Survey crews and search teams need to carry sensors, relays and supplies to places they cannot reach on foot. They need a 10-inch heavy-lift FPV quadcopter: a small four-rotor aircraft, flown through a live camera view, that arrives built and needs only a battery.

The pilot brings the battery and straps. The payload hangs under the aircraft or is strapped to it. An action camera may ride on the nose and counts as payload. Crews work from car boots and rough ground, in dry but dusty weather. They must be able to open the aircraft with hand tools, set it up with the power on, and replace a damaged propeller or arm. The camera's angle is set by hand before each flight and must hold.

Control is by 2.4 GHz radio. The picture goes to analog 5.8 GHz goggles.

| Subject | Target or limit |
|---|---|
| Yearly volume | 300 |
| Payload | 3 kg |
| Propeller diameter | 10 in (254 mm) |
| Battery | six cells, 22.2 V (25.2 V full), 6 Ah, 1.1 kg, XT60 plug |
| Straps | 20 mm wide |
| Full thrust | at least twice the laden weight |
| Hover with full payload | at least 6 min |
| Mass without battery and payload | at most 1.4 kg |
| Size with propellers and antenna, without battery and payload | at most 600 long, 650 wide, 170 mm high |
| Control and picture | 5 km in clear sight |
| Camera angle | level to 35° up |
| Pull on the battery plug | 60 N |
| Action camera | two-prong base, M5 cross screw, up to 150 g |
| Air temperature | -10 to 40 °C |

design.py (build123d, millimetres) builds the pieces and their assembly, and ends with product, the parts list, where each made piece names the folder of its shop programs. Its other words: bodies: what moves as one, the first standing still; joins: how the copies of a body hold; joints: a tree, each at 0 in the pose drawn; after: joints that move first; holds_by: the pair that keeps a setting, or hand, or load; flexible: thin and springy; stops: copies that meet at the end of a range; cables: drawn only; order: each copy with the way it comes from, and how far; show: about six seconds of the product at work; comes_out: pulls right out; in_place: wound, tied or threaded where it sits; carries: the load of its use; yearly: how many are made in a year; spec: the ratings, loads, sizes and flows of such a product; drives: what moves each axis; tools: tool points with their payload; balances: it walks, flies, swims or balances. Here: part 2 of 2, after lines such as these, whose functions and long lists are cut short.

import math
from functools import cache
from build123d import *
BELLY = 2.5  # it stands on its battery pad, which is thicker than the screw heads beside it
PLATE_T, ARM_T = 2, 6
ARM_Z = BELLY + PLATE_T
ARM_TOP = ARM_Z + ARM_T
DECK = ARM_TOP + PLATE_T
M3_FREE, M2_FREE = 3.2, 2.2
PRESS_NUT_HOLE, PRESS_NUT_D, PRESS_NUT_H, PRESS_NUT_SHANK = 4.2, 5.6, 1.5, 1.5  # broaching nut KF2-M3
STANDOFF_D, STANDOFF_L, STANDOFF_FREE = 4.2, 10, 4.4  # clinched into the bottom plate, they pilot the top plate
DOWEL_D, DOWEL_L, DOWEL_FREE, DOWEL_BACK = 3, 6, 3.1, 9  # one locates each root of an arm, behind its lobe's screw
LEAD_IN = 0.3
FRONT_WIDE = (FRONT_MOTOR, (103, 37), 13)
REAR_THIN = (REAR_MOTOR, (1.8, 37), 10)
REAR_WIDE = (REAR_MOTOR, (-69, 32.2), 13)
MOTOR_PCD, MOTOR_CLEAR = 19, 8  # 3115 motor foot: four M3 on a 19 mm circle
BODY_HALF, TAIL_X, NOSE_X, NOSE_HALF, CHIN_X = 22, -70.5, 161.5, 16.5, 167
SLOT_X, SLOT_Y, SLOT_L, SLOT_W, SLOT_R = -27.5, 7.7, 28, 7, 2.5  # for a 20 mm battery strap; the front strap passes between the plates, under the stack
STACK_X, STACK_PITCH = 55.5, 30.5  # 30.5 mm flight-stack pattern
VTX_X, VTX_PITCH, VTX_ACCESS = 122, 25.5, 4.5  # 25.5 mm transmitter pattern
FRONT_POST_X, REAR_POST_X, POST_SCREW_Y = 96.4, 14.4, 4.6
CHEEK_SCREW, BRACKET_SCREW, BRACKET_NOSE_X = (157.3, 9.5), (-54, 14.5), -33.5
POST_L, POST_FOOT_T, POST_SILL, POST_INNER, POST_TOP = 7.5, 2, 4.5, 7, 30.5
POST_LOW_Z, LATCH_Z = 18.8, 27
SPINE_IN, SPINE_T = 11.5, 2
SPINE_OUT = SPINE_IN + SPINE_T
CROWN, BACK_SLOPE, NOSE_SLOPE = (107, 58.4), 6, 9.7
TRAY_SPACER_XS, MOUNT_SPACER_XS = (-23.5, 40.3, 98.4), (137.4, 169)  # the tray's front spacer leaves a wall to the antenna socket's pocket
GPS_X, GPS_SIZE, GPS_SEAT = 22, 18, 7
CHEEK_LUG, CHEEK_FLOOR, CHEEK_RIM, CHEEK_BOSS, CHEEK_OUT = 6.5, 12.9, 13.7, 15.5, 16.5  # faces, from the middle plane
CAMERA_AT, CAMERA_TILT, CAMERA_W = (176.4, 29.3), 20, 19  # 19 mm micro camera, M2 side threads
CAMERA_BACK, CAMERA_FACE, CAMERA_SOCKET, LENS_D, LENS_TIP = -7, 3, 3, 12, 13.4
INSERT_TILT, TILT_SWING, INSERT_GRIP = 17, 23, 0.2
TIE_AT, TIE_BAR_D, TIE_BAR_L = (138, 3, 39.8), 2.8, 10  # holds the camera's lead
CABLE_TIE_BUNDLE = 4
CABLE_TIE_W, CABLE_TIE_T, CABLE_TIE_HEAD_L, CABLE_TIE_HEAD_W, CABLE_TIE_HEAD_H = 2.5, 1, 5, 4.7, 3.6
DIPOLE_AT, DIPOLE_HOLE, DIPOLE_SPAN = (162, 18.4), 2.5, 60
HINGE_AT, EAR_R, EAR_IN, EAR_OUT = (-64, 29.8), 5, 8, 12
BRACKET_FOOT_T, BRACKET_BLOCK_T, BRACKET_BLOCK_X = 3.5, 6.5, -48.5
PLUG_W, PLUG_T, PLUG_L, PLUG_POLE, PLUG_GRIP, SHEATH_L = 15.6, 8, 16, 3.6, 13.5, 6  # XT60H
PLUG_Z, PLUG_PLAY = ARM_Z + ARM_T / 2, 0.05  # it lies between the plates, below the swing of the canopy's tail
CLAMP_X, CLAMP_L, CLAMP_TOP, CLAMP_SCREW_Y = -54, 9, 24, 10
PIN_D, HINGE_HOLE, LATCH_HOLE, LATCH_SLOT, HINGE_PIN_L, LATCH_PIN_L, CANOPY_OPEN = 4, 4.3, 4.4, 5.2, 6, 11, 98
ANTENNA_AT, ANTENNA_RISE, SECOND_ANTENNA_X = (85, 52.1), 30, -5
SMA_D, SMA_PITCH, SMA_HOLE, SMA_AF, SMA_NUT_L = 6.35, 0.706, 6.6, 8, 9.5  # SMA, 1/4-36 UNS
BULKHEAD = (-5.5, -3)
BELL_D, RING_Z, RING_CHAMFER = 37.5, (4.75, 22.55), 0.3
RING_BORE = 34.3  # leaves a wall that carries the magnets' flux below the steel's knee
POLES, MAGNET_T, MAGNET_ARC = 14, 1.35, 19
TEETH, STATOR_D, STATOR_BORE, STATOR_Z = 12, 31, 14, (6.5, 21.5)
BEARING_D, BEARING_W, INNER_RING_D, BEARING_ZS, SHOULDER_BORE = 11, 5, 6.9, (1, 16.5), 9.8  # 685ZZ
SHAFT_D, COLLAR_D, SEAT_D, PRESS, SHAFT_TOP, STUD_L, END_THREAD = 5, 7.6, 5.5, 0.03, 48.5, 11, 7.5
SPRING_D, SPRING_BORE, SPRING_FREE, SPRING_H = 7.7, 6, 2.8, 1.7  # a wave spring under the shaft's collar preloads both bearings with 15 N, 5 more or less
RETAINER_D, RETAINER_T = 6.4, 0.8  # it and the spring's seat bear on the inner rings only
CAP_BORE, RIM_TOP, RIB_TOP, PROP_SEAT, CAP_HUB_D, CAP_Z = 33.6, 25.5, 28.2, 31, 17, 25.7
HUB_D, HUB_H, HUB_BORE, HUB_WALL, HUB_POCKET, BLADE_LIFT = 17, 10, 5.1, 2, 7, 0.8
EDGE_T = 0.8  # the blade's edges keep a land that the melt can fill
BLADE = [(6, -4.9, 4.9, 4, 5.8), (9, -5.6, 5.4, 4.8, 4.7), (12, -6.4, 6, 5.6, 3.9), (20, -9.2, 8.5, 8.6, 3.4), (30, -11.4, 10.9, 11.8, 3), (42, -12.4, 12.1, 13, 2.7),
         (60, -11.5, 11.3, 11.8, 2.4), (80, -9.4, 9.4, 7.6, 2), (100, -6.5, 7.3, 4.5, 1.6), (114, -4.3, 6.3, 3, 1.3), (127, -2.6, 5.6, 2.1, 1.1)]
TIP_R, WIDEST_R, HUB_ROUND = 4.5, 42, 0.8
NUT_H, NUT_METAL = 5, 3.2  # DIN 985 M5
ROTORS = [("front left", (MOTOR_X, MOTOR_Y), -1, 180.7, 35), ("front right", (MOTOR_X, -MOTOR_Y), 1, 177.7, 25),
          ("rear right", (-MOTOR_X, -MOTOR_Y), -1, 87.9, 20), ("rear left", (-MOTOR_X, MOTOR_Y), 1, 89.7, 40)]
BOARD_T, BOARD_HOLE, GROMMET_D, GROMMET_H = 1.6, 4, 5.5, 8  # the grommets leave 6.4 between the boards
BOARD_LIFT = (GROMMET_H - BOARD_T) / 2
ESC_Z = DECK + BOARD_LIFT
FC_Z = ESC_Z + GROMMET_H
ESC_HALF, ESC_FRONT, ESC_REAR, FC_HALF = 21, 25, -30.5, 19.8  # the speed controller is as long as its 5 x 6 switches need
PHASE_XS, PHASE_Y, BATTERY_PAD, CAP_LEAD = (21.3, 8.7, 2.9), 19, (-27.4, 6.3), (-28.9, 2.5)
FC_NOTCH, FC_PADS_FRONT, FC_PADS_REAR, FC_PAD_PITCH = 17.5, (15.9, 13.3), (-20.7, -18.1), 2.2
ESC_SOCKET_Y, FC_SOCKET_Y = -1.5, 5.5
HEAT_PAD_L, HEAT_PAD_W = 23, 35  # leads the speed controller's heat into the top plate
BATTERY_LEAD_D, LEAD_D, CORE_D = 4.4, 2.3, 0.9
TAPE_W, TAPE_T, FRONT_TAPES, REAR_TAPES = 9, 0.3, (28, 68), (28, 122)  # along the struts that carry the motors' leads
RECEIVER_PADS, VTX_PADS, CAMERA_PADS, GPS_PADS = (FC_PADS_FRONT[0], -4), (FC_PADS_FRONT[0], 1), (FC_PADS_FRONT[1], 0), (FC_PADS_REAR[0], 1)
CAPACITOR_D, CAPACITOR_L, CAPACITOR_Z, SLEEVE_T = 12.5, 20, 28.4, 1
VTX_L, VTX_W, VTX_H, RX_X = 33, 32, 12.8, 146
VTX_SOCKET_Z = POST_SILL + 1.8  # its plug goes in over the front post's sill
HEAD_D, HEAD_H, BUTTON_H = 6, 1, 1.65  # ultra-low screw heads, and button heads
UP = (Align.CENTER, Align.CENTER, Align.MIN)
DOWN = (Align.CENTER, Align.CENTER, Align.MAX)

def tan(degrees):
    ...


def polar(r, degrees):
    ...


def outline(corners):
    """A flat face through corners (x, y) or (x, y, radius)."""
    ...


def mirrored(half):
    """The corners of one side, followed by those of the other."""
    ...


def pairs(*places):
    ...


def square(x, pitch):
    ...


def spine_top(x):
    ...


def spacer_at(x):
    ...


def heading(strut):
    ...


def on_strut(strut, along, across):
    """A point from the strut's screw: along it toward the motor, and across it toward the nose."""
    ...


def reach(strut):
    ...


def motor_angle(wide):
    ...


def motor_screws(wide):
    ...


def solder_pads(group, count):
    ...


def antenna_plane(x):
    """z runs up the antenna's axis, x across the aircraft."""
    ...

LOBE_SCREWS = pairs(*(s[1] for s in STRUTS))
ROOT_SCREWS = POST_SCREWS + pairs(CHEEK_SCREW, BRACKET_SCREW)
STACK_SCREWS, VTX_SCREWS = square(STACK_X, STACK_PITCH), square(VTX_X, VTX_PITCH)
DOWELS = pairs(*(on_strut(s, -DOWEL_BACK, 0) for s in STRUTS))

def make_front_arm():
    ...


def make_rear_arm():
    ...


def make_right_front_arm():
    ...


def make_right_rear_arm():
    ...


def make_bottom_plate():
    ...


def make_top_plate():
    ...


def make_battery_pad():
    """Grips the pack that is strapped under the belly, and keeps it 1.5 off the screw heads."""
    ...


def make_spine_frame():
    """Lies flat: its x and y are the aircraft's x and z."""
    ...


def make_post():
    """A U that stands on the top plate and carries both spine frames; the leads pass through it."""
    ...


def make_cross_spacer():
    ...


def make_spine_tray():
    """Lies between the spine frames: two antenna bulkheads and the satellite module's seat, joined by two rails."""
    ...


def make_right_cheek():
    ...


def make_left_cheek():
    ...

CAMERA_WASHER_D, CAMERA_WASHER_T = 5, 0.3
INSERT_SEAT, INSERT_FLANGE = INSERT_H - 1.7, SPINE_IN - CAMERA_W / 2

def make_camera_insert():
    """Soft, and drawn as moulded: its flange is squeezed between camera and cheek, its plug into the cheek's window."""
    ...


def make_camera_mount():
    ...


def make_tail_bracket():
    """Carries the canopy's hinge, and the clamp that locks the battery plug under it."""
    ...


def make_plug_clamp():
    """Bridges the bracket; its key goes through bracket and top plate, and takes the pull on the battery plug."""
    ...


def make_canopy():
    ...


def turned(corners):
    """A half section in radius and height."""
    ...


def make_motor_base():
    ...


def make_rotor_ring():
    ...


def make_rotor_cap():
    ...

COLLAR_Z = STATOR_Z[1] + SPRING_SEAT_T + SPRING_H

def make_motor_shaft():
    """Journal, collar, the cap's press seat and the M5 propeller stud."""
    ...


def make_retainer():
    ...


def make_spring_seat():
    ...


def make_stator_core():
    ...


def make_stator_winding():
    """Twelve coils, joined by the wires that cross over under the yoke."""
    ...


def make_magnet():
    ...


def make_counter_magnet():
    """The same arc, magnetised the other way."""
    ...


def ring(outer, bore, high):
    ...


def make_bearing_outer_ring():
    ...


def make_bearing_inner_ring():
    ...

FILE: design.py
def make_wave_spring():
    """Drawn as a plain tube of its fitted height."""
    return ring(SPRING_D, SPRING_BORE, SPRING_H)


# ---- Propeller

def blade_edges(station):
    """Middles of the leading and the trailing edge, in y and z."""
    r, lead, trail, rise, thick = station
    z = HUB_H / 2 + BLADE_LIFT * min(r / WIDEST_R, (BLADE[-1][0] - r) / (BLADE[-1][0] - WIDEST_R)) - (thick - EDGE_T) / 6
    return (lead, z + rise / 2), (trail, z - rise / 2)


def blade_section(station):
    (y0, z0), (y1, z1) = blade_edges(station)
    foil = [(0, 0), (0.08, 0.5), (0.3, 1), (0.65, 0.7), (1, 0)]  # share of the chord, share of the thickness
    skins = [[Vector(station[0], y0 + (y1 - y0) * t, z0 + (z1 - z0) * t + way * (EDGE_T / 2 + share * f * (station[4] - EDGE_T))) for t, f in foil] for way, share in ((1, 0.85), (-1, 0.15))]
    ends = [Edge.make_line(skins[0][k], skins[1][k]) for k in (0, -1)]
    return Face(Wire([*(Edge.make_spline(s, parameters=[0, 0.15, 0.38, 0.68, 1]) for s in skins), *ends]))


def hub_pockets():
    """Between the blades, so that a solid web runs from each root to the bore."""
    with BuildSketch() as pockets:
        with PolarLocations(0, 3, 60):
            SlotArc(Edge.make_circle(HUB_D / 2 - HUB_WALL - 1, start_angle=-20, end_angle=20), 2)
    return pockets.sketch


@cache
def propeller(bore=HUB_BORE):
    tip, lead = BLADE[-1][:2]
    with BuildPart() as blade:
        loft([blade_section(s) for s in BLADE])
        with BuildSketch(Plane.XY.offset(-HUB_H)):
            add(outline([(tip - 2 * TIP_R, lead - 5), (tip - 2 * TIP_R, lead - 1.8), (tip - 0.6, lead + 0.3, TIP_R), (tip - 0.3, lead + 12), (tip + 5, lead + 12), (tip + 5, lead - 5)]))  # the rounded tip
        extrude(amount=3 * HUB_H, mode=Mode.SUBTRACT)
    with BuildPart() as prop:
        draft = HUB_H / 2 * tan(1)
        revolve(turned([(0, 0), (HUB_D / 2 - draft, 0), (HUB_D / 2, HUB_H / 2), (HUB_D / 2 - draft, HUB_H, HUB_ROUND), (0, HUB_H)]), Axis.Z)
        with PolarLocations(0, 3):
            add(blade.part)
        extrude(hub_pockets(), HUB_POCKET, taper=1, mode=Mode.SUBTRACT)
        if bore:
            Cylinder(bore / 2, HUB_H, align=UP, mode=Mode.SUBTRACT)  # for an M5 shaft
    return prop.part


def make_clockwise_propeller():
    return propeller()


def make_counter_propeller():
    return mirror(propeller(), Plane.XZ)


# ---- Boards

def board(corners):
    with BuildPart() as pcb:
        with BuildSketch():
            add(outline(mirrored(corners)))
            with Locations(square(0, STACK_PITCH)):
                Circle(BOARD_HOLE / 2, mode=Mode.SUBTRACT)
        extrude(amount=BOARD_T)
    return pcb.part


ESC_OUTLINE = [(ESC_FRONT, ESC_HALF, 1.5), (-ESC_FRONT, ESC_HALF, 1.5), (-ESC_FRONT, 12.5, 2), (ESC_REAR, 10, 2)]
FC_OUTLINE = [(FC_NOTCH, 11, 1.5), (FC_HALF, 12.5, 1.5), (FC_HALF, FC_HALF, 4), (-FC_HALF, FC_HALF, 4), (-FC_HALF, 13.5, 2), (-22.3, 11, 2)]
CAP_HOLE = 1


def make_speed_controller():
    with BuildPart() as pcb:
        add(board(ESC_OUTLINE))
        with Locations(pairs(CAP_LEAD)):
            Cylinder(CAP_HOLE / 2, BOARD_T, align=UP, mode=Mode.SUBTRACT)
    return pcb.part


def make_flight_controller():
    return board(FC_OUTLINE)


# ---- Bought units

def make_grommet():
    with BuildPart() as grommet:
        add(ring(GROMMET_D, 3, GROMMET_H))
        with Locations((0, 0, BOARD_LIFT)):
            add(ring(GROMMET_D, BOARD_HOLE, BOARD_T), mode=Mode.SUBTRACT)
    return grommet.part


def make_capacitor():
    """Lies aft of its two leads, which are bent down into the speed controller."""
    z, face = CAPACITOR_Z - ESC_Z, -3.5
    with BuildPart() as capacitor:
        with BuildSketch(Plane.YZ.offset(face)):
            with Locations((0, z)):
                Circle(CAPACITOR_D / 2)
        extrude(amount=-CAPACITOR_L)
        fillet(capacitor.edges().filter_by(GeomType.CIRCLE), 0.8)
        for y in (CAP_LEAD[1], -CAP_LEAD[1]):
            with BuildLine() as lead:
                FilletPolyline((face - 1, y, z), (0, y, z), (0, y, -0.8), radius=2)
            with BuildSketch(Plane.YZ.offset(face - 1)):
                with Locations((y, z)):
                    Circle(0.4)
            sweep(path=lead.wire())
    return capacitor.part


def make_capacitor_sleeve():
    """Stretched over the capacitor, it wedges it between the rear post's uprights."""
    return ring(CAPACITOR_D + 2 * SLEEVE_T, CAPACITOR_D - 0.5, POST_L + 2)


def lead_tape(strut):
    """Wound round a strut and the three leads on it."""
    half, top = strut[2] / 2, ARM_T + LEAD_D + 0.15
    with BuildPart() as tape:
        with BuildSketch(Plane.YZ):
            inside = outline([(y, z, *r) for z, y, *r in mirrored([(0, half), (ARM_T, half), (top, 1.5 * LEAD_D + 0.6, 1)])])
            offset(inside, TAPE_T)
            add(inside, mode=Mode.SUBTRACT)
        extrude(amount=TAPE_W / 2, both=True)
    return tape.part


def make_front_tape():
    return lead_tape(FRONT_WIDE)


def make_rear_tape():
    return lead_tape(REAR_THIN)


def make_cable_tie():
    """Drawn shut round the y axis."""
    r = CABLE_TIE_BUNDLE / 2
    with BuildPart() as tie:
        with Locations((-r - CABLE_TIE_T / 2, 0, -r - CABLE_TIE_HEAD_H / 2)):
            Box(CABLE_TIE_HEAD_L, CABLE_TIE_HEAD_W, CABLE_TIE_HEAD_H)
            fillet(tie.edges().filter_by(Axis.Z), CABLE_TIE_HEAD_L / 5)
            fillet(tie.faces().sort_by(Axis.Z)[0].edges(), CABLE_TIE_T / 3)
            Box(CABLE_TIE_T * 2, CABLE_TIE_W + 0.6, CABLE_TIE_HEAD_H, mode=Mode.SUBTRACT)  # the slot for the tail
            Box(CABLE_TIE_T, CABLE_TIE_W, CABLE_TIE_HEAD_H)  # the tail, cut flush
        with BuildSketch(Plane.XZ):  # the strap leaves the head sideways and comes back down into it
            Circle(r + CABLE_TIE_T)
            with Locations((-(r + CABLE_TIE_T) / 2, -(r + CABLE_TIE_T) / 2)):
                Rectangle(r + CABLE_TIE_T, r + CABLE_TIE_T)
            Circle(r, mode=Mode.SUBTRACT)
            with Locations((-r / 2, -r / 2)):
                Rectangle(r, r, mode=Mode.SUBTRACT)
        extrude(amount=CABLE_TIE_W / 2, both=True)
    return tie.part


def make_battery_plug():
    """XT60H, male; its mouth is at x = 0, and its sheath covers the solder cups."""
    section = lambda w, t: outline([(-w, -t), (w - 2.5, -t), (w, 2.5 - t), (w, t - 2.5), (w - 2.5, t), (-w, t)])
    with BuildPart() as plug:
        extrude(Plane.YZ * section(PLUG_W / 2, PLUG_T / 2), PLUG_L)
        extrude(Plane.YZ * section(PLUG_W / 2 - 0.8, PLUG_T / 2 - 0.8), 8, mode=Mode.SUBTRACT)
        with Locations([(PLUG_GRIP, 0, s * PLUG_T / 2) for s in (1, -1)]):
            Box(3.4, 9.6, 1.4, mode=Mode.SUBTRACT)
        with BuildSketch(Plane.YZ.offset(PLUG_L)):
            RectangleRounded(PLUG_W - 1, PLUG_T - 0.6, 3)
            with Locations((PLUG_POLE, 0), (-PLUG_POLE, 0)):
                Circle(BATTERY_LEAD_D / 2 + 0.2, mode=Mode.SUBTRACT)
        extrude(amount=SHEATH_L)
        with BuildSketch(Plane.YZ.offset(1)):
            with Locations((PLUG_POLE, 0), (-PLUG_POLE, 0)):
                Circle(1.75)
        extrude(amount=PLUG_L + 3)
    return plug.part


def make_camera():
    """Looks along x; z is up."""
    with BuildPart() as camera:
        with Locations(((CAMERA_BACK + CAMERA_FACE) / 2, 0)):
            Box(CAMERA_FACE - CAMERA_BACK, CAMERA_W, CAMERA_W)
        chamfer(camera.edges().filter_by(Axis.X), 1.5)
        with Locations((CAMERA_BACK, 3)):
            Box(2 * CAMERA_SOCKET, 6, 3.2)  # 1.25 mm three-way socket
        r = LENS_D / 2
        revolve(outline([(CAMERA_FACE, 0), (CAMERA_FACE, r + 1.8), (6, r + 0.8), (6, r - 0.6), (8, r - 0.6), (8, r), (LENS_TIP - 0.5, r), (LENS_TIP, r - 0.5),
                         (LENS_TIP, r - 1.1), (LENS_TIP - 0.5, r - 1.4), (LENS_TIP - 0.5, 4), (LENS_TIP - 1, 4), (LENS_TIP - 1, 0)]), Axis.X)
        with Locations(Plane.XZ.offset(CAMERA_W / 2), Plane.XZ.reverse().offset(CAMERA_W / 2)):
            Cylinder(1, 4, align=DOWN, mode=Mode.SUBTRACT)  # M2
    return camera.part


def make_camera_lens():
    with BuildPart() as lens:
        with BuildSketch():
            with BuildLine():
                Polyline((LENS_TIP + 0.6, 0), (LENS_TIP - 1, 0), (LENS_TIP - 1, 4), (LENS_TIP - 0.4, 4))
                TangentArc((LENS_TIP + 0.6, 0), (LENS_TIP - 0.4, 4), tangent=(0, 1))
            make_face()
        revolve(axis=Axis.X)
    return lens.part


def make_video_transmitter():
    with BuildPart() as vtx:
        with BuildSketch():
            RectangleRounded(VTX_L, VTX_W, 3)
        extrude(amount=VTX_H)
        with Locations((0, 0, VTX_H)):
            with GridLocations(0, 2.6, 1, 8):
                Box(VTX_L, 1.5, 5, align=DOWN, mode=Mode.SUBTRACT)
            with GridLocations(0, VTX_W, 1, 2):
                Box(18, 6, 5, align=DOWN, mode=Mode.SUBTRACT)
        with Locations((-8, 0, VTX_H + 1)):
            Cylinder(1.8, 7, align=DOWN)  # MMCX socket
        with Locations((-VTX_L / 2, 0, VTX_SOCKET_Z)):
            Box(3, 8, 3)  # JST-GH socket
        with Locations(square(0, VTX_PITCH)):
            Cylinder(1, 5, align=UP, mode=Mode.SUBTRACT)  # M2
    return vtx.part


def make_receiver():
    with BuildPart() as receiver:
        Box(11, 18, 3, align=UP)
        fillet(receiver.edges().filter_by(Axis.Y), 0.8)
        with Locations((3, 0, 3)):
            Cylinder(1, 1.2, align=UP)  # U.FL socket
    return receiver.part


def make_dipole():
    z = DIPOLE_AT[1] - DECK
    with BuildPart() as dipole:
        with Locations((-2.5, 0)):
            Box(8, 9, z + 1.7, align=UP)
        fillet(dipole.edges().filter_by(Axis.Y).group_by(Axis.Z)[-1], 1.5)
        with Locations(Plane((0, 0, z), z_dir=(0, 1, 0))):
            Cylinder(0.5, DIPOLE_SPAN)
            with Locations([(0, 0, s * (DIPOLE_SPAN / 2 - 2.75)) for s in (1, -1)]):
                Cylinder(0.9, 5.5)
        ends = dipole.faces().sort_by(Axis.Y)
        fillet(ends[0].edges() + ends[-1].edges(), 0.7)
    return dipole.part


def make_satellite_module():
    with BuildPart() as module:
        Box(GPS_SIZE, GPS_SIZE, 3, align=UP)
        with BuildSketch(Plane.XY.offset(3)):
            RectangleRounded(GPS_SIZE - 1, GPS_SIZE - 1, 2)
        extrude(amount=3.6)  # ceramic patch
        with Locations((4, 0)):
            Box(4, 8, 2.5, align=DOWN)  # JST-SH socket
    return module.part


def hexagon(across, high):
    """A nut's body, with its corners turned off."""
    r = across / 2
    with BuildPart() as body:
        with BuildSketch():
            RegularPolygon(r, 6, major_radius=False)
        extrude(amount=high)
        revolve(turned([(0, 0), (r - 0.05, 0), (r * 1.2, r * 0.12), (r * 1.2, high - r * 0.12), (r - 0.05, high), (0, high)]), Axis.Z, mode=Mode.INTERSECT)
    return body.part


def make_antenna_socket():
    with BuildPart() as socket:
        with Locations((0, 0, BULKHEAD[0] - 1.8)):
            add(hexagon(SMA_AF, 1.8))
            Cylinder(2, 5, align=DOWN)
        with Locations((0, 0, BULKHEAD[0])):
            Cylinder(SMA_D / 2, 3.5 - BULKHEAD[0], align=UP)
    return socket.part


def make_socket_nut():
    with BuildPart() as nut:
        add(hexagon(SMA_AF, 1.8))
        Cylinder(SMA_D / 2, 1.8, align=UP, mode=Mode.SUBTRACT)
    return nut.part


def make_antenna_plug():
    with BuildPart() as plug:
        add(hexagon(SMA_AF, SMA_NUT_L).rotate(Axis.Z, 30))
        Cylinder(SMA_D / 2, 3.5, align=UP, mode=Mode.SUBTRACT)
    return plug.part


def make_video_antenna():
    with BuildPart() as antenna:
        revolve(turned([(0, SMA_NUT_L), (3.3, SMA_NUT_L), (3.3, 19), (2.9, 19.5), (2.9, 22), (2.5, 22.5), (2.5, 30), (2, 31), (2, 161), (0, 161)]), Axis.Z)
        ConvexPolyhedron([(*polar(r, a + 90 * k), z) for r, a, z in ((3.8, 45, 159.5), (7.6, 45, 162.5), (10.8, 0, 171.7), (7.4, 45, 181)) for k in range(4)])
    return antenna.part


def screw_head(part, top, key, deep):
    with BuildPart() as screw:
        add(part)
        with BuildSketch(Plane.XY.offset(top)):
            RegularPolygon(key / 2, 6, major_radius=False)
        extrude(amount=-deep, mode=Mode.SUBTRACT)
    return screw.part


def shank(d, length):
    return [(0, -length), (d / 2 - d / 10, -length), (d / 2, d / 10 - length), (d / 2, 0)]


@cache
def low_screw(length, shoulder=0):
    """M3 with an ultra-low head; with a shoulder, z = 0 is the shoulder's end."""
    neck = [(PIN_D / 2, 0), (PIN_D / 2, shoulder)] if shoulder else []
    head = [(HEAD_D / 2, shoulder), (HEAD_D / 2, shoulder + HEAD_H - 0.3), (HEAD_D / 2 - 0.3, shoulder + HEAD_H), (0, shoulder + HEAD_H)]
    with BuildPart() as screw:
        revolve(turned(shank(3, length) + neck + head), Axis.Z)
    return screw_head(screw.part, shoulder + HEAD_H, 2, 1.5)


@cache
def button_screw(length):
    """ISO 7380 M3."""
    with BuildPart() as screw:
        with BuildSketch(Plane.XZ):
            with BuildLine():
                Polyline((1.3, BUTTON_H), (0, BUTTON_H), *shank(3, length), (2.85, 0), (2.85, 0.3))
                RadiusArc((1.3, BUTTON_H), (2.85, 0.3), 3)
            make_face()
        revolve(axis=Axis.Z)
    return screw_head(screw.part, BUTTON_H, 2, 1.1)


@cache
def cap_screw(length):
    """ISO 4762 M2."""
    with BuildPart() as screw:
        revolve(turned(shank(2, length) + [(1.9, 0), (1.9, 1.8), (1.7, 2), (0, 2)]), Axis.Z)
    return screw_head(screw.part, 2, 1.5, 1.1)


def make_camera_washer():
    return ring(CAMERA_WASHER_D, M2_FREE, CAMERA_WASHER_T)


def make_heat_pad():
    """Drawn as pressed; the parts under the speed controller sink into it."""
    with BuildPart() as pad:
        Box(HEAT_PAD_L, HEAT_PAD_W, BOARD_LIFT, align=UP)
    return pad.part


def make_press_nut():
    """Its knurl, 4.7 across, cuts its own way into the plate; it is drawn at the hole's size."""
    shank_r, body_r = PRESS_NUT_HOLE / 2, PRESS_NUT_D / 2
    with BuildPart() as nut:
        revolve(turned([(1.5, -PRESS_NUT_SHANK), (shank_r, -PRESS_NUT_SHANK), (shank_r, 0), (body_r, 0), (body_r, PRESS_NUT_H), (1.5, PRESS_NUT_H)]), Axis.Z)
    return nut.part


def lock_nut(d, across, metal, high):
    """With a nylon insert."""
    with BuildPart() as nut:
        add(hexagon(across, metal))
        Cylinder(across / 2 - 0.2, high, align=UP)
        fillet(nut.edges().group_by(Axis.Z)[-1], d / 7)
        Cylinder(d / 2, high, align=UP, mode=Mode.SUBTRACT)
    return nut.part


def make_stack_nut():
    return lock_nut(3, 5.5, 2.4, 4)


def make_propeller_nut():
    return lock_nut(SHAFT_D, 8, NUT_METAL, NUT_H)


def make_stack_standoff():
    return ring(STANDOFF_D, 3, STANDOFF_L)


def make_dowel():
    with BuildPart() as dowel:
        Cylinder(DOWEL_D / 2, DOWEL_L, align=UP)
        chamfer(dowel.edges().filter_by(GeomType.CIRCLE), LEAD_IN)
    return dowel.part


# ---- Places

def from_below(x, y, z):
    return Pos(x, y, z) * Rot(180, 0, 0)


def from_side(x, y, z):
    """Its z points outward, on whichever side y lies."""
    return Pos(x, y, z) * Rot(-90 if y > 0 else 90, 0, 0)


def both_sides(places, y):
    return [from_side(x, s * y, z) for x, z in places for s in (1, -1)]


def round_strut(strut, distances):
    """Places along a strut and along its twin on the right."""
    u = heading(strut)
    return [Plane((x, s * y, ARM_Z), (u.X, s * u.Y, 0), (0, 0, 1)).location for s in (1, -1) for x, y in (on_strut(strut, d, 0) for d in distances)]


WIDE_STRUTS = [FRONT_WIDE, FRONT_WIDE, REAR_WIDE, REAR_WIDE]
BASES = [Pos(*at, ARM_TOP) * Rot(0, 0, math.copysign(motor_angle(wide), at[1])) for (_, at, *_), wide in zip(ROTORS, WIDE_STRUTS)]
BELLS = [Pos(*at, ARM_TOP) * Rot(0, 0, spoke) for _, at, _, _, spoke in ROTORS]
PROPS = [Pos(*at, ARM_TOP + PROP_SEAT) * Rot(0, 0, blade) for _, at, _, blade, _ in ROTORS]
MOTOR_SCREWS = [(x, math.copysign(y, at[1])) for (_, at, *_), wide in zip(ROTORS, WIDE_STRUTS) for x, y in motor_screws(wide)]
CAMERA = Pos(CAMERA_AT[0], 0, CAMERA_AT[1]) * Rot(0, -CAMERA_TILT, 0)
ANTENNA = antenna_plane(ANTENNA_AT[0]).location
GPS = Pos(GPS_X, 0, spine_top(GPS_X)) * Rot(0, -BACK_SLOPE, 0) * Pos(0, 0, -GPS_SEAT)

if __name__ == "__main__":
    spine_frame, post, spacer, insert, dowel = make_spine_frame(), make_post(), make_cross_spacer(), make_camera_insert(), make_dowel()
    base, core, winding, magnet, bell_ring, cap = make_motor_base(), make_stator_core(), make_stator_winding(), make_magnet(), make_rotor_ring(), make_rotor_cap()
    shaft, retainer, outer_ring, inner_ring = make_motor_shaft(), make_retainer(), make_bearing_outer_ring(), make_bearing_inner_ring()
    clockwise, counter, prop_nut = make_clockwise_propeller(), make_counter_propeller(), make_propeller_nut()
    press_nut, grommet, stack_nut, standoff, camera_washer = make_press_nut(), make_grommet(), make_stack_nut(), make_stack_standoff(), make_camera_washer()
    counter_magnet, spring, spring_seat, front_tape, rear_tape = make_counter_magnet(), make_wave_spring(), make_spring_seat(), make_front_tape(), make_rear_tape()
    poles = [place * Pos(0, 0, STATOR_Z[0]) * Rot(0, 0, k * 360 / POLES) for place in BELLS for k in range(POLES)]
    assembly = Compound(children=[
        Pos(0, 0, BELLY) * make_bottom_plate(),  # Bottom plate-1
        Pos(0, 0, ARM_TOP) * make_top_plate(),  # Top plate-1
        make_battery_pad(),  # Battery pad-1
        Pos(0, 0, ARM_Z) * make_front_arm(),  # Front arm-1

        Pos(0, 0, ARM_Z) * make_rear_arm(),  # Rear arm-1
        Pos(0, 0, ARM_Z) * make_right_front_arm(),  # Right front arm-1
        Pos(0, 0, ARM_Z) * make_right_rear_arm(),  # Right rear arm-1
        *[Pos(x, y, BELLY) * dowel for x, y in DOWELS],  # Dowel
        *[Pos(x, y, DECK) * press_nut for x, y in LOBE_SCREWS],  # Press nut
        from_below(BRACKET_NOSE_X, 0, ARM_TOP) * press_nut,  # Press nut-9
        *[from_below(x, y, BELLY) * button_screw(12) for x, y in LOBE_SCREWS],  # Lobe screw
        *[from_below(x, y, BELLY) * low_screw(14) for x, y in ROOT_SCREWS],  # Root screw
        *[Pos(x, 0, DECK) * post for x in (FRONT_POST_X, REAR_POST_X)],  # Post
        *[Pos(0, y, 0) * Rot(90, 0, 0) * spine_frame for y in (SPINE_OUT, -SPINE_IN)],  # Spine frame
        *[from_side(x, -SPINE_IN, z) * Rot(180, 0, 0) * spacer for x, z in map(spacer_at, TRAY_SPACER_XS + MOUNT_SPACER_XS)],  # Cross spacer
        make_spine_tray(),  # Spine tray-1
        make_camera_mount(),  # Camera mount-1
        *[place * low_screw(8) for place in both_sides(map(spacer_at, TRAY_SPACER_XS), SPINE_OUT)],  # Spine screw
        *[place * low_screw(6) for place in both_sides([(FRONT_POST_X, POST_LOW_Z), (REAR_POST_X, POST_LOW_Z)], SPINE_OUT)],  # Post screw
        make_left_cheek(),  # Left cheek-1
        make_right_cheek(),  # Right cheek-1
        *[place * low_screw(10) for place in both_sides(map(spacer_at, MOUNT_SPACER_XS), CHEEK_BOSS)],  # Cheek screw
        *[from_side(CAMERA_AT[0], s * CAMERA_W / 2, CAMERA_AT[1]) * Rot(0, 0, -s * INSERT_TILT) * insert for s in (1, -1)],  # Camera insert
        CAMERA * make_camera(),  # Camera-1
        CAMERA * make_camera_lens(),  # Camera lens-1
        *[place * camera_washer for place in both_sides([CAMERA_AT], CAMERA_W / 2 + INSERT_SEAT)],  # Camera washer
        *[place * cap_screw(6) for place in both_sides([CAMERA_AT], CAMERA_W / 2 + INSERT_SEAT + CAMERA_WASHER_T)],  # Camera screw
        Pos(TIE_AT) * Rot(0, 0, 90) * make_cable_tie(),  # Cable tie-1
        Pos(0, 0, DECK) * make_tail_bracket(),  # Tail bracket-1
        Pos(BRACKET_NOSE_X, 0, DECK + BRACKET_FOOT_T) * low_screw(8),  # Bracket screw-1
        Pos(TAIL_X, 0, PLUG_Z) * make_battery_plug(),  # Battery plug-1
        Pos(CLAMP_X, 0, DECK + BRACKET_BLOCK_T) * make_plug_clamp(),  # Plug clamp-1
        *[Pos(x, y, CLAMP_TOP) * cap_screw(8) for x, y in pairs((CLAMP_X, CLAMP_SCREW_Y))],  # Clamp screw
        make_canopy(),  # Canopy-1
        *[place * low_screw(4, HINGE_PIN_L) for place in both_sides([HINGE_AT], EAR_OUT)],  # Hinge screw
        *[place * low_screw(6, LATCH_PIN_L) for place in both_sides([(FRONT_POST_X, LATCH_Z)], SPINE_OUT)],  # Latch screw
        *[Pos(x, y, BELLY) * standoff for x, y in STACK_SCREWS],  # Stack standoff
        *[from_below(x, y, BELLY) * low_screw(32) for x, y in STACK_SCREWS],  # Stack screw
        Pos(STACK_X, 0, DECK) * make_heat_pad(),  # Heat pad-1
        *[Pos(x, y, DECK + k * GROMMET_H) * grommet for k in (0, 1) for x, y in STACK_SCREWS],  # Grommet
        Pos(STACK_X, 0, ESC_Z) * make_speed_controller(),  # Speed controller-1
        Pos(STACK_X, 0, FC_Z) * make_flight_controller(),  # Flight controller-1
        *[Pos(x, y, DECK + 2 * GROMMET_H) * stack_nut for x, y in STACK_SCREWS],  # Stack nut
        Pos(STACK_X + CAP_LEAD[0], 0, ESC_Z) * make_capacitor(),  # Capacitor-1
        Pos(REAR_POST_X - POST_L / 2 - 1, 0, CAPACITOR_Z) * Rot(0, 90, 0) * make_capacitor_sleeve(),  # Capacitor sleeve-1
        Pos(VTX_X, 0, DECK) * make_video_transmitter(),  # Video transmitter-1
        *[from_below(x, y, ARM_TOP) * cap_screw(6) for x, y in VTX_SCREWS],  # Transmitter screw
        Pos(RX_X, 0, DECK) * make_receiver(),  # Receiver-1
        Pos(DIPOLE_AT[0], 0, DECK) * make_dipole(),  # Dipole-1
        GPS * make_satellite_module(),  # Satellite module-1
        ANTENNA * make_antenna_socket(),  # Antenna socket-1
        ANTENNA * Pos(0, 0, BULKHEAD[1]) * make_socket_nut(),  # Socket nut-1
        ANTENNA * make_antenna_plug(),  # Antenna plug-1
        ANTENNA * make_video_antenna(),  # Video antenna-1
        *[place * base for place in BASES],  # Motor base
        *[from_below(x, y, ARM_Z) * button_screw(10) for x, y in MOTOR_SCREWS],  # Motor screw
        *[place * Pos(0, 0, STATOR_Z[0]) * core for place in BASES],  # Stator core
        *[place * Pos(0, 0, STATOR_Z[0]) * winding for place in BASES],  # Stator winding
        *[place * Pos(0, 0, z) * outer_ring for place in BASES for z in BEARING_ZS],  # Bearing outer ring
        *[place * Pos(0, 0, z) * inner_ring for place in BELLS for z in BEARING_ZS],  # Bearing inner ring
        *[place * shaft for place in BELLS],  # Motor shaft
        *[place * Pos(0, 0, STATOR_Z[1]) * spring_seat for place in BELLS],  # Spring seat
        *[place * Pos(0, 0, COLLAR_Z - SPRING_H) * spring for place in BELLS],  # Wave spring
        *[place * cap for place in BELLS],  # Rotor cap
        *[place * Pos(0, 0, RING_Z[0]) * bell_ring for place in BELLS],  # Rotor ring
        *[place * magnet for place in poles[0::2]],  # Magnet
        *[place * counter_magnet for place in poles[1::2]],  # Counter magnet
        *[place * Pos(0, 0, BEARING_ZS[0] - RETAINER_T) * retainer for place in BELLS],  # Retainer
        *[place * from_below(0, 0, BEARING_ZS[0] - RETAINER_T) * button_screw(6) for place in BELLS],  # End screw
        *[place * front_tape for place in round_strut(FRONT_WIDE, FRONT_TAPES)],  # Front tape
        *[place * rear_tape for place in round_strut(REAR_THIN, REAR_TAPES)],  # Rear tape
        *[place * clockwise for place in PROPS[0::2]],  # Clockwise propeller
        *[place * counter for place in PROPS[1::2]],  # Counter propeller
        *[place * Pos(0, 0, HUB_H) * prop_nut for place in PROPS],  # Propeller nut
    ])


# ---- Product

def names(piece, *numbers):
    return [f"{piece}-{n}" for n in numbers]


def run(piece, count):
    return names(piece, *range(1, count + 1))


def thread(male, d, pitch, start, end):
    return {"male": male, "d": d, "pitch": pitch, "from": list(start), "to": list(end)}


def low_screw_entry(length, shoulder=0, lock=""):
    name = f"ultra-low head shoulder screw {PIN_D} x {shoulder}, M3x{length}" if shoulder else f"ultra-low head socket screw M3x{length}"
    return {"bought": name + lock, "material": "alloy steel", "finish": "blackened steel", "threads": [thread(True, 3, 0.5, (0, 0, 0), (0, 0, -length))]}


def made(folder, material, finish, **more):
    return {"folder": folder, "material": material, "finish": finish, **more}


def put(copies, way=(0, 0, 1), travel=40, **more):
    return {"put": [copies] if isinstance(copies, str) else copies, "from": list(way), "travel": travel, **more}


def put_sides(piece, count, travel=20):
    """Odd copies go in from the left, even ones from the right."""
    return [put(run(piece, count)[0::2], LEFT, travel), put(run(piece, count)[1::2], RIGHT, travel)]


def magnets(k):
    return [copy for piece in ("Magnet", "Counter magnet") for copy in run(piece, k * POLES // 2)[-POLES // 2:]]


def motor_steps(k):
    low, high = 2 * k - 1, 2 * k
    bearing = lambda n: [f"Bearing outer ring-{n}", f"Bearing inner ring-{n}"]
    # Once its glue has set, each bell is spun and balanced to 0.3 g mm (G6.3) with epoxy putty inside the ring's lower lip; the putty is undrawn
    return [{"group": f"bell {k}", "steps": [put(f"Rotor cap-{k}"), put(f"Motor shaft-{k}", BELOW, 30), put(f"Rotor ring-{k}", BELOW, 30), put(magnets(k), BELOW, 25),
                                              put(f"Wave spring-{k}", BELOW, 25), put(f"Spring seat-{k}", BELOW, 25)]},
            {"group": f"motor {k}", "steps": [put(f"Motor base-{k}"), put(bearing(low), BELOW, 10), put(bearing(high), travel=10), put([f"Stator core-{k}", f"Stator winding-{k}"], travel=25),
                                               put(f"@bell {k}"), put(f"Retainer-{k}", BELOW, 10), put(f"End screw-{k}", BELOW, 12)]},
            put(f"@motor {k}", travel=20), put(names("Motor screw", *range(4 * k - 3, 4 * k + 1)), BELOW, 15)]


def motor_joins(k):
    yoke, base, shaft = f"Rotor ring-{k}", f"Motor base-{k}", f"Motor shaft-{k}"
    return [[f"Stator core-{k}", base, "glue"], [f"Rotor cap-{k}", shaft, "press"], [yoke, f"Rotor cap-{k}", "glue"], *([m, yoke, "glue"] for m in magnets(k)),
            *([f"Bearing outer ring-{n}", base, "press"] for n in (2 * k - 1, 2 * k)),
            [f"End screw-{k}", shaft, "glue"]]  # by removable threadlocker


def rotor_body(k):
    propeller_name = f"{'Counter' if ROTORS[k - 1][2] > 0 else 'Clockwise'} propeller-{(k + 1) // 2}"
    return [propeller_name, *(f"{p}-{k}" for p in ("Rotor cap", "Rotor ring", "Motor shaft", "Wave spring", "Spring seat", "Retainer", "End screw", "Propeller nut")), *magnets(k), *names("Bearing inner ring", 2 * k - 1, 2 * k)]


def cable(d, finish, *points):
    """Points are (place, direction) on the frame, or (body, place, direction)."""
    return {"d": d, "finish": finish, "through": [[p[0] if len(p) > 2 else "frame", list(p[-2]), list(p[-1])] for p in points]}


def motor_leads():
    """Three 18 AWG leads from under each stator, taped along one strut and led under the canopy's skirt to the controller's pads."""
    leads, lie, pad_z = [], LEAD_D / 2 + 0.05, ESC_Z + BOARD_T + LEAD_D / 2
    for strut, wide, end in ((FRONT_WIDE, FRONT_WIDE, 1), (REAR_THIN, REAR_WIDE, -1)):
        u, w = -heading(strut), -heading(wide)
        for k, lane in enumerate((1, 0, -1)):
            across, pad_x = lane * end * (LEAD_D + 0.1), STACK_X + end * PHASE_XS[k]
            y, z = PHASE_Y + 0.3 + k * (LEAD_D + 0.1) / 2, pad_z + (0, LEAD_D - 0.1, 0)[k]  # past the grommet, the middle lead rides on the other two
            points = [((*on_strut(wide, reach(wide) - 11, across), ARM_TOP + 3.6), (w.X, w.Y, -0.6)),
                      ((*on_strut(strut, reach(strut) - 24, across), ARM_TOP + lie), (u.X, u.Y, 0)),
                      ((*on_strut(strut, 22, across), ARM_TOP + lie), (u.X, u.Y, 0)),
                      ((*on_strut(strut, 0, across), DECK + PRESS_NUT_H + 1 + lie), (u.X, u.Y, 0))]
            if end > 0:
                points += [((*on_strut(strut, -11, across), DECK + lie + 0.8), (u.X, u.Y, -0.1)), ((91, 17 + LEAD_D * k, DECK + lie + 0.8), (-1, 0, 0.2))]
            else:
                points += [((*on_strut(strut, -15, across), DECK + lie + 0.3), (u.X, u.Y, 0)), ((20, 17 + LEAD_D * k, DECK + lie + 0.5), (1, 0, 0.2))]
            points += [((STACK_X + end * x, y, z), (-end, 0, 0)) for x in (ESC_FRONT + 0.5, PHASE_XS[k] + 5)[:1 + (k > 0)]]
            points += [((pad_x, PHASE_Y, pad_z), (-end, -0.3 * k, -0.4 * (k == 1)))]
            leads += [cable(LEAD_D, "black rubber", *[[(v[0], s * v[1], v[2]) for v in p] for p in points]) for s in (1, -1)]
    return leads


def battery_leads():
    """12 AWG, from the plug up through the top plate's slots and through the rear post to the speed controller."""
    z, pad_z = DECK + POST_SILL + 2.5, ESC_Z + BOARD_T + BATTERY_LEAD_D / 2
    return [cable(BATTERY_LEAD_D, colour, *(((TAIL_X + PLUG_L + x, s * PLUG_POLE, PLUG_Z), AHEAD) for x in (3, SHEATH_L)),
                  ((BRACKET_NOSE_X, s * (SLOT_Y - 0.5), PLUG_Z + 0.4), (1, s * 0.15, 0.15)), ((SLOT_X + 6, s * SLOT_Y, DECK), (1, 0, 0.6)), ((0, s * 5, z), (1, -s * 0.15, 0)), ((REAR_POST_X, s * 4, z), AHEAD),
                  ((STACK_X + BATTERY_PAD[0], s * BATTERY_PAD[1], pad_z), AHEAD)) for s, colour in ((-1, "red rubber"), (1, "black rubber"))]


def signal_leads():
    """Single 28 AWG cores from the flight controller's pads: ground, supply, then the signals."""
    colours, over, way = ("black rubber", "red rubber", "yellow rubber", "white rubber"), DECK + VTX_H + 2.5, polar(1, CAMERA_TILT)
    tied = TIE_AT[2] + CABLE_TIE_BUNDLE / 2 - TIE_BAR_D - CORE_D / 2
    on_gps, on_camera = (lambda *at: tuple((GPS * Pos(*at)).position)), (lambda *at: tuple((CAMERA * Pos(*at)).position))

    def cores(group, count, leaving, route):
        return [cable(CORE_D, colour, ((STACK_X + x, y, FC_Z + BOARD_T + CORE_D / 2), leaving), *route((k - (count - 1) / 2) * (CORE_D + 0.1)))
                for k, ((x, y), colour) in enumerate(zip(solder_pads(group, count), colours))]

    def flat_lead(k):
        """A core of the eight-way lead, which leaves one socket forward and turns back into the other."""
        y, z = 3.5 - k, (ESC_Z + BOARD_T + 1.5, FC_Z - 1.5)
        return [((STACK_X + ESC_FRONT - 0.8, ESC_SOCKET_Y - y, z[0]), AHEAD), ((STACK_X + ESC_FRONT + 6 + y, (ESC_SOCKET_Y + FC_SOCKET_Y) / 2, sum(z) / 2), (0, 4 + y, z[1] - z[0])),
                ((STACK_X + FC_NOTCH - 0.8, FC_SOCKET_Y + y, z[1]), (-1, 0, 0))]

    return [
        *(cable(CORE_D, colours[min(k, 3)], *flat_lead(k)) for k in range(8)),
        *cores(CAMERA_PADS, 3, (1, 0.1, 0.6), lambda y: [((FRONT_POST_X, 4.5 + y, over), AHEAD), ((VTX_X - 8, 4.5 + y, over), AHEAD),
                                                         *(((TIE_AT[0] + way * TIE_BAR_L / 2, TIE_AT[1] + y, tied), AHEAD) for way in (-1, 1)),
                                                         ("camera", on_camera(CAMERA_BACK - CAMERA_SOCKET, 3 + y, 0), (way[0], 0, way[1]))]),
        *cores(VTX_PADS, 4, (1, -0.1, 0), lambda y: [((FRONT_POST_X, y, DECK + VTX_SOCKET_Z + 1), (1, 0, -0.2)), ((VTX_X - VTX_L / 2 - 1.5, y, DECK + VTX_SOCKET_Z), AHEAD)]),
        *cores(RECEIVER_PADS, 4, (1, 0, 0.2), lambda y: [((FRONT_POST_X, y - 4.5, over), AHEAD), ((VTX_X + VTX_L / 2 - 4, y - 4.5, over), AHEAD), ((RX_X - 2.5, y - 4.5, DECK + 3), (0.1, 0, -1))]),
        *cores(GPS_PADS, 4, (-0.2, -0.2, 1), lambda y: [(on_gps(5, y, -2.5), (-0.2, -0.1, 1))]),
        cable(1.1, "grey plastic", ((RX_X + 3, 0, DECK + 3.7), AHEAD), ((DIPOLE_AT[0] - 6.5, 0, DECK + 3.7), AHEAD)),
        cable(1.8, "#8a5a3a plastic", (tuple((ANTENNA * Pos(0, 0, BULKHEAD[0] - 6.8)).position), [-v for v in ANTENNA_WAY]), ((VTX_X - 8, 0, DECK + VTX_H + 1), (0, 0, -1))),
    ]


AHEAD = (1, 0, 0)
BELOW, LEFT, RIGHT = (0, 0, -1), (0, 1, 0), (0, -1, 0)
ANTENNA_WAY = tuple(antenna_plane(ANTENNA_AT[0]).z_dir)
ALLOY, SHEET_ALLOY, FRAME_BLACK = "aluminium 7075-T6", "aluminium 6061-T6", "#28282a anodised"
BLACK_NYLON, STEEL = "#222222 plastic", "blackened steel"
STATOR, MAGNET = "wound stator 3115, 12 slots, 640 KV, 42 A", f"arc magnet N52SH, R{RING_BORE / 2:g} x {MAGNET_T} x 15, {MAGNET_ARC} degrees"
ANTENNA_UNIT = "5.8 GHz circular-polarised antenna, SMA, 180 mm, with its nut moulded into a boot that turns it"
PATCH = " with a nylon thread lock patch"
TAPE = {"bought": f"cloth harness tape, {TAPE_W} wide", "material": "fabric", "finish": "#1e1e1e plastic", "grams": 0.1}
LATCH_TURNED, ANTENNA_TURNED = 12 * 360, 6 * 360  # until their threads let go; then they are drawn out by hand
CAMERA_RANGE = [INSERT_TILT + way * TILT_SWING - CAMERA_TILT for way in (-1, 1)]
NUMBERED = list(enumerate(ROTORS, 1))
ARMS, TAPES = ["Front arm-1", "Right front arm-1", "Rear arm-1", "Right rear arm-1"], run("Front tape", 4) + run("Rear tape", 4)

product = {
    "name": "10-inch heavy-lift FPV quadcopter",
    "yearly": 300,
    "pieces": {
        "Bottom plate": made("bottom_plate", SHEET_ALLOY, FRAME_BLACK),
        "Top plate": made("top_plate", SHEET_ALLOY, FRAME_BLACK),
        "Front arm": made("front_arm", ALLOY, FRAME_BLACK),
        "Rear arm": made("rear_arm", ALLOY, FRAME_BLACK),
        "Right front arm": made("right_front_arm", ALLOY, FRAME_BLACK),
        "Right rear arm": made("right_rear_arm", ALLOY, FRAME_BLACK),
        "Spine frame": made("spine_frame", ALLOY, FRAME_BLACK),
        "Battery pad": made("battery_pad", "rubber CR", "black rubber"),
        "Post": made("post", ALLOY, "black anodised"),
        "Cross spacer": made("cross_spacer", ALLOY, "black anodised"),
        "Left cheek": made("left_cheek", ALLOY, "#7a1a1a anodised"),
        "Right cheek": made("right_cheek", ALLOY, "#7a1a1a anodised"),
        "Tail bracket": made("tail_bracket", ALLOY, "#7a1a1a anodised"),
        "Canopy": made("canopy", "PA12", "#2a2a2b plastic"),
        "Spine tray": made("spine_tray", "PA12", BLACK_NYLON),
        "Camera mount": made("camera_mount", "PA12", BLACK_NYLON),
        "Camera insert": made("camera_insert", "silicone", "black rubber"),
        "Plug clamp": made("plug_clamp", "PA12", BLACK_NYLON),
        "Motor base": made("motor_base", ALLOY, "black anodised"),
        "Rotor cap": made("rotor_cap", ALLOY, "#a01212 anodised"),
        "Rotor ring": made("rotor_ring", "mild steel S235", "#2b2926 paint"),
        "Motor shaft": made("motor_shaft", "alloy steel 42CrMo4", "nickel"),
        "Retainer": made("retainer", "brass C360", "brass"),
        "Spring seat": made("spring_seat", "brass C360", "brass"),
        "Clockwise propeller": made("clockwise_propeller", "PA6-GF30", "#0e0e10 plastic"),
        "Counter propeller": made("counter_propeller", "PA6-GF30", "#0e0e10 plastic"),
        "Speed controller": made("speed_controller", "FR4", "black"),
        "Flight controller": made("flight_controller", "FR4", "black"),
        "Stator core": {"bought": STATOR, "material": "silicon steel", "finish": "dark grey paint", "grams": 36},
        "Stator winding": {"bought": STATOR, "material": "copper", "finish": "copper", "grams": 21},
        "Magnet": {"bought": f"{MAGNET}, north inward", "material": "NdFeB", "finish": "nickel", "grams": 0.85},
        "Counter magnet": {"bought": f"{MAGNET}, south inward", "material": "NdFeB", "finish": "nickel", "grams": 0.85},
        "Bearing outer ring": {"bought": "BEARING 685"},
        "Bearing inner ring": {"bought": "BEARING 685"},
        "Wave spring": {"bought": f"crest-to-crest wave spring for an 8 bore and a {SHAFT_D} shaft, free {SPRING_FREE}, 15 N at {SPRING_H}", "material": "spring steel", "finish": "steel", "grams": 0.1},
        "Propeller nut": {"bought": "nylon-insert lock nut M5, DIN 985", "material": "steel", "finish": "#4a4a48 steel", "grams": 1, "threads": [thread(False, 5, 0.8, (0, 0, 0), (0, 0, NUT_H))]},
        "Press nut": {"bought": "knurled broaching nut KF2-M3", "material": "steel", "finish": STEEL, "grams": 0.3,
                      "threads": [thread(False, 3, 0.5, (0, 0, PRESS_NUT_H), (0, 0, -PRESS_NUT_SHANK))]},
        # All screws but those of the latches and the camera go in with removable threadlocker
        "Lobe screw": {"bought": "ISO7380 M3x12", "finish": STEEL},
        "Motor screw": {"bought": "ISO7380 M3x10", "finish": STEEL},
        "End screw": {"bought": "ISO7380 M3x6", "finish": STEEL},
        "Camera screw": {"bought": "socket cap screw M2x6" + PATCH, "material": "alloy steel", "finish": STEEL, "threads": [thread(True, 2, 0.4, (0, 0, 0), (0, 0, -6))]},
        "Camera washer": {"bought": "ISO7089 M2", "finish": STEEL},
        "Transmitter screw": {"bought": "ISO4762 M2x6", "finish": STEEL},
        "Clamp screw": {"bought": "ISO4762 M2x8", "finish": STEEL},
        "Root screw": low_screw_entry(14),
        "Spine screw": low_screw_entry(8),
        "Post screw": low_screw_entry(6),
        "Cheek screw": low_screw_entry(10),
        "Bracket screw": low_screw_entry(8),
        "Stack screw": low_screw_entry(32),
        "Hinge screw": low_screw_entry(4, HINGE_PIN_L),
        "Latch screw": low_screw_entry(6, LATCH_PIN_L, PATCH),
        "Stack nut": {"bought": "ISO10511 M3", "finish": STEEL},
        "Heat pad": {"bought": f"soft thermal gap pad 6 W/mK, insulating, self-adhesive, {HEAT_PAD_L} x {HEAT_PAD_W} x 3.5", "material": "silicone", "finish": "grey rubber", "grams": 9},
        "Stack standoff": {"bought": f"STANDOFF M3x{STANDOFF_L}", "finish": STEEL},
        "Dowel": {"bought": f"ISO2338 {DOWEL_D}x{DOWEL_L}"},
        "Grommet": {"bought": "silicone damping grommet M3 x 8, for a 4 mm board hole", "material": "silicone", "finish": "black rubber", "grams": 0.1},
        "Capacitor": {"bought": "low-ESR electrolytic capacitor 1000 uF 35 V, 12.5 x 20", "material": "aluminium", "finish": "black plastic", "grams": 3.8},
        "Capacitor sleeve": {"bought": "silicone tube 12 x 14, cut to length", "material": "silicone", "finish": "black rubber", "grams": 0.5},
        "Front tape": TAPE,
        "Rear tape": TAPE,
        "Cable tie": {"bought": "cable tie 2.5 x 100, nylon, 80 N", "material": "pa66", "finish": "black plastic", "grams": 0.1, "flexible": True},
        "Battery plug": {"bought": "XT60H battery plug with sheath, male, keyed, 60 A, 180 A peak", "material": "PA6", "finish": "#d9b21a plastic", "grams": 4.5},
        "Camera": {"bought": "analog FPV camera 19 mm, 5 V 0.2 A", "material": "ABS", "finish": "#1c1c1c plastic", "grams": 8,
                   "threads": [thread(False, 2, 0.4, (0, s * CAMERA_W / 2, 0), (0, s * (CAMERA_W / 2 - 4), 0)) for s in (1, -1)]},
        "Camera lens": {"bought": "analog FPV camera 19 mm, 5 V 0.2 A", "material": "glass", "finish": "#55507a plastic", "grams": 0.3},
        "Video transmitter": {"bought": "5.8 GHz analog video transmitter 2.5 W, 7 to 26 V, with heat sink", "material": "aluminium", "finish": "#a01212 anodised", "grams": 21,
                              "threads": [thread(False, 2, 0.4, (x, y, 0), (x, y, 5)) for x, y in square(0, VTX_PITCH)]},
        "Receiver": {"bought": "ExpressLRS 2.4 GHz receiver, 5 V 0.1 A, sleeved", "material": "FR4", "finish": "black plastic", "grams": 1},
        "Dipole": {"bought": "2.4 GHz T dipole antenna, 60 mm", "material": "PVC", "finish": "#3a3a3c plastic", "grams": 1.2},
        "Satellite module": {"bought": "M10 GNSS module 18 x 18, 5 V 0.05 A", "material": "ceramic", "finish": "#d8d2c4 plastic", "grams": 5.5},
        "Antenna socket": {"bought": "SMA bulkhead socket on an MMCX pigtail", "material": "brass", "finish": "gold", "grams": 3,
                           "threads": [thread(True, SMA_D, SMA_PITCH, (0, 0, BULKHEAD[0]), (0, 0, 3.5))]},
        "Socket nut": {"bought": "SMA panel nut 1/4-36", "material": "brass", "finish": "gold", "grams": 0.4, "threads": [thread(False, SMA_D, SMA_PITCH, (0, 0, 0), (0, 0, 1.8))]},
        "Antenna plug": {"bought": ANTENNA_UNIT, "material": "brass", "finish": "gold", "grams": 2.5,
                         "threads": [thread(False, SMA_D, SMA_PITCH, (0, 0, 0), (0, 0, 3.5))]},
        "Video antenna": {"bought": ANTENNA_UNIT, "material": "PC", "finish": "#2c2c2b plastic", "grams": 10},
    },
    "bodies": {
        "frame": ["Bottom plate-1"],
        **{f"{r[0]} rotor": rotor_body(k) for k, r in NUMBERED},
        "canopy": ["Canopy-1"],
        "camera": ["Camera-1", "Camera lens-1", *run("Camera screw", 2)],
        "antenna": ["Antenna plug-1", "Video antenna-1"],
        "left latch": ["Latch screw-1"],
        "right latch": ["Latch screw-2"],
    },
    "joins": [
        *([nut, "Top plate-1", "press"] for nut in run("Press nut", 9)),
        *([pin, "Bottom plate-1", "press"] for pin in run("Dowel", 8) + run("Stack standoff", 4)),
        ["Battery pad-1", "Bottom plate-1", "glue"], ["Heat pad-1", "Top plate-1", "glue"],  # both are self-adhesive on one side
        *(join for k, _ in NUMBERED for join in motor_joins(k)),
        ["Capacitor-1", "Speed controller-1", "solder"], ["Capacitor sleeve-1", "Capacitor-1", "press"],
        ["Receiver-1", "Top plate-1", "glue"], ["Dipole-1", "Top plate-1", "glue"], ["Satellite module-1", "Spine tray-1", "glue"],  # by double-sided tape
        *([tape, ARMS[k // 2], "glue"] for k, tape in enumerate(TAPES)),
        ["Cable tie-1", "Camera mount-1", "tie"],
    ],
    "joints": [
        *({"name": f"{r[0]} rotor", "type": "hinge", "on": "frame", "moves": f"{r[0]} rotor", "at": [*r[1], ARM_TOP + STATOR_Z[1] / 2], "axis": [0, 0, r[2]]} for r in ROTORS),
        {"name": "camera tilt", "type": "hinge", "on": "frame", "moves": "camera", "at": [CAMERA_AT[0], 0, CAMERA_AT[1]], "axis": [0, -1, 0], "range": CAMERA_RANGE,
         "holds_by": ["Camera-1", "Camera insert-1"]},
        {"name": "antenna", "type": "screw", "on": "frame", "moves": "antenna", "at": [ANTENNA_AT[0], 0, ANTENNA_AT[1]], "axis": list(ANTENNA_WAY), "pitch": SMA_PITCH, "range": [0, ANTENNA_TURNED], "comes_out": True},
        *({"name": f"{name} latch", "type": "screw", "on": "frame", "moves": f"{name} latch", "at": [FRONT_POST_X, way[1] * SPINE_IN, LATCH_Z], "axis": list(way), "pitch": 0.5,
           "range": [0, LATCH_TURNED], "comes_out": True} for name, way in (("left", LEFT), ("right", RIGHT))),
        {"name": "canopy", "type": "hinge", "on": "frame", "moves": "canopy", "at": [HINGE_AT[0], 0, HINGE_AT[1]], "axis": [0, -1, 0], "range": [0, CANOPY_OPEN],
         "after": {"antenna": ANTENNA_TURNED, "left latch": LATCH_TURNED, "right latch": LATCH_TURNED}, "holds_by": "hand"},
    ],
    # The winding suits the coarse propeller: 640 KV gives 0.0149 N m an ampere, with 0.11 ohm in winding, leads and bridge.
    # A hover at 5.3 kg asks 0.24 N m at 7,900 rpm: 16 A a motor and 41 A of the battery. Full throttle on a full pack settles by itself
    # at 12,400 rpm, 0.58 N m and 32 N a rotor, 2.5 times the laden weight: 39 A a motor and 156 A of the battery
    "drives": [{"joint": f"{r[0]} rotor", "by": [f"Stator winding-{k}", f"Rotor ring-{k}"], "rated": 0.3, "peak": 0.58, "speed": 74400} for k, r in NUMBERED],
    "stops": [*({"joint": "camera tilt", "at": end, "between": ["Camera-1", "Left cheek-1"]} for end in CAMERA_RANGE),
              {"joint": "canopy", "at": 0, "between": ["Canopy-1", "Spine frame-1"]},
              {"joint": "canopy", "at": CANOPY_OPEN, "between": ["Canopy-1", "Top plate-1"]}],
    "tools": [{"on": "Bottom plate-1", "at": [0, 0, BELLY], "payload_kg": 3}],
    "balances": True,

    # Rails: battery 22.2 V (25.2 full) from the XT60, 60 A steady and 180 A for seconds, on two 12 AWG leads to the speed controller.
    #   Each motor: one bridge of the speed controller, 39 A at most, on three 18 AWG leads; back-EMF is its only sensor, and the bridge its only brake.
    #   The speed controller loses about 7 W in a laden hover and 36 W at full throttle; its pad leads that into the top plate and the arms, at 2 K a watt.
    #   Eight-way lead: battery voltage, ground, four DShot lines, current signal and telemetry between the two boards.
    #   9 V 2 A from the flight controller, off until the pilot switches it on: video transmitter (supply, video, UART 1); its coaxial pigtail goes to the antenna socket.
    #   5 V 2 A from the flight controller: camera (supply, video), receiver (UART 2; coaxial lead to the dipole), satellite module (UART 6).
    #   3.3 V 0.6 A on the flight controller: processor, gyro, barometer, log memory.
    #   Stop: the radio's arming switch, or loss of the link, cuts all four bridges; as is usual on such aircraft, there is no fuse, and no main switch but the plug.
    # The small leads' plugs are left undrawn
    "cables": [*battery_leads(), *motor_leads(), *signal_leads()],
    "order": [
        {"group": "deck", "steps": [put("Top plate-1"), put(run("Press nut", 8), travel=10), put("Press nut-9", BELOW, 10)]},
        put("Bottom plate-1"), put(run("Stack standoff", 4), BELOW, 15), put(run("Dowel", 8), travel=10), put(ARMS), put("@deck"), put(run("Lobe screw", 8), BELOW, 20),
        put(run("Post", 2)), put("Tail bracket-1"), put(names("Root screw", 1, 2, 3, 4, 7, 8), BELOW, 20), put("Bracket screw-1", travel=15),
        put("Battery plug-1", (-1, 0, 0), 30), put("Plug clamp-1"), put(run("Clamp screw", 2), travel=15),
        put(run("Stack screw", 4), BELOW), put("Heat pad-1"),
        {"group": "speed controller", "steps": [put("Speed controller-1"), put(run("Grommet", 4), travel=10), put("Capacitor-1", travel=10), put("Capacitor sleeve-1", (-1, 0, 0), 15)]},
        put("@speed controller"),
        # The battery's and the motors' leads are soldered while the speed controller lies open
        *(step for k, _ in NUMBERED for step in motor_steps(k)),
        {"put": TAPES, "in_place": "wound"},
        {"group": "flight controller", "steps": [put("Flight controller-1"), put(names("Grommet", 5, 6, 7, 8), travel=10)]},
        put("@flight controller"), put(run("Stack nut", 4), travel=10),
        put("Video transmitter-1"), put(run("Transmitter screw", 4), BELOW, 20), put("Receiver-1"), put("Dipole-1"),
        # So are the small leads, before the spine covers the flight controller
        {"group": "spine", "steps": [put("Spine tray-1"), put(run("Cross spacer", 3), LEFT, 30), put("Satellite module-1", (-tan(BACK_SLOPE), 0, 1)), put("Antenna socket-1", [-v for v in ANTENNA_WAY], 25),
                                     put("Socket nut-1", ANTENNA_WAY, 15), *put_sides("Spine frame", 2), *put_sides("Spine screw", 6)]},
        put("@spine", travel=60), *put_sides("Post screw", 4),
        {"group": "mount", "steps": [put("Camera mount-1"), put(names("Cross spacer", 4, 5), LEFT, 30)]},
        put("@mount"),
        {"group": "left cheek", "steps": [put("Left cheek-1"), put("Camera insert-1", RIGHT, 10)]},
        put("@left cheek", LEFT), put(names("Cheek screw", 1, 3), LEFT, 15), put(["Camera-1", "Camera lens-1"], RIGHT), put("Camera washer-1", LEFT, 10), put("Camera screw-1", LEFT, 15),
        {"put": ["Cable tie-1"], "in_place": "tied"},
        {"group": "right cheek", "steps": [put("Right cheek-1"), put("Camera insert-2", LEFT, 10)]},
        put("@right cheek", RIGHT), put(names("Cheek screw", 2, 4), RIGHT, 15), put("Camera washer-2", RIGHT, 10), put("Camera screw-2", RIGHT, 15), put(names("Root screw", 5, 6), BELOW, 20),
        put("Battery pad-1", BELOW, 10),
        put("Canopy-1", travel=70), *put_sides("Hinge screw", 2), *put_sides("Latch screw", 2, 25),
        put(["Antenna plug-1", "Video antenna-1"], ANTENNA_WAY),
        put(run("Clockwise propeller", 2) + run("Counter propeller", 2), travel=30), put(run("Propeller nut", 4), travel=15),
    ],
    "show": [
        {"move": {"camera tilt": -20}, "seconds": 0.8},
        {"move": {"camera tilt": 15, **{f"{r[0]} rotor": 360 for r in ROTORS}}, "seconds": 1.4},
        {"move": {f"{r[0]} rotor": 3240 for r in ROTORS}, "seconds": 3, "steady": True},
        {"move": {"camera tilt": 0, **{f"{r[0]} rotor": 3600 for r in ROTORS}}, "seconds": 1},
    ],
    "carries": [{"on": ["Bottom plate-1"], "newtons": 41}],  # 3 kg of payload and a 1.1 kg pack, strapped on
    "spec": {"grams": 1100, "volts": 22.2,
             "loads": [{"on": f"Motor base-{k}", "newtons": 32, "way": [0, 0, 1], "at": [*r[1], ARM_TOP]} for k, r in NUMBERED],  # full thrust
             "mates": [["Top plate-1", f"holes {STACK_PITCH}"], ["Front arm-1", f"PCD {MOTOR_PCD}"], ["Rear arm-1", f"PCD {MOTOR_PCD}"]]},
}
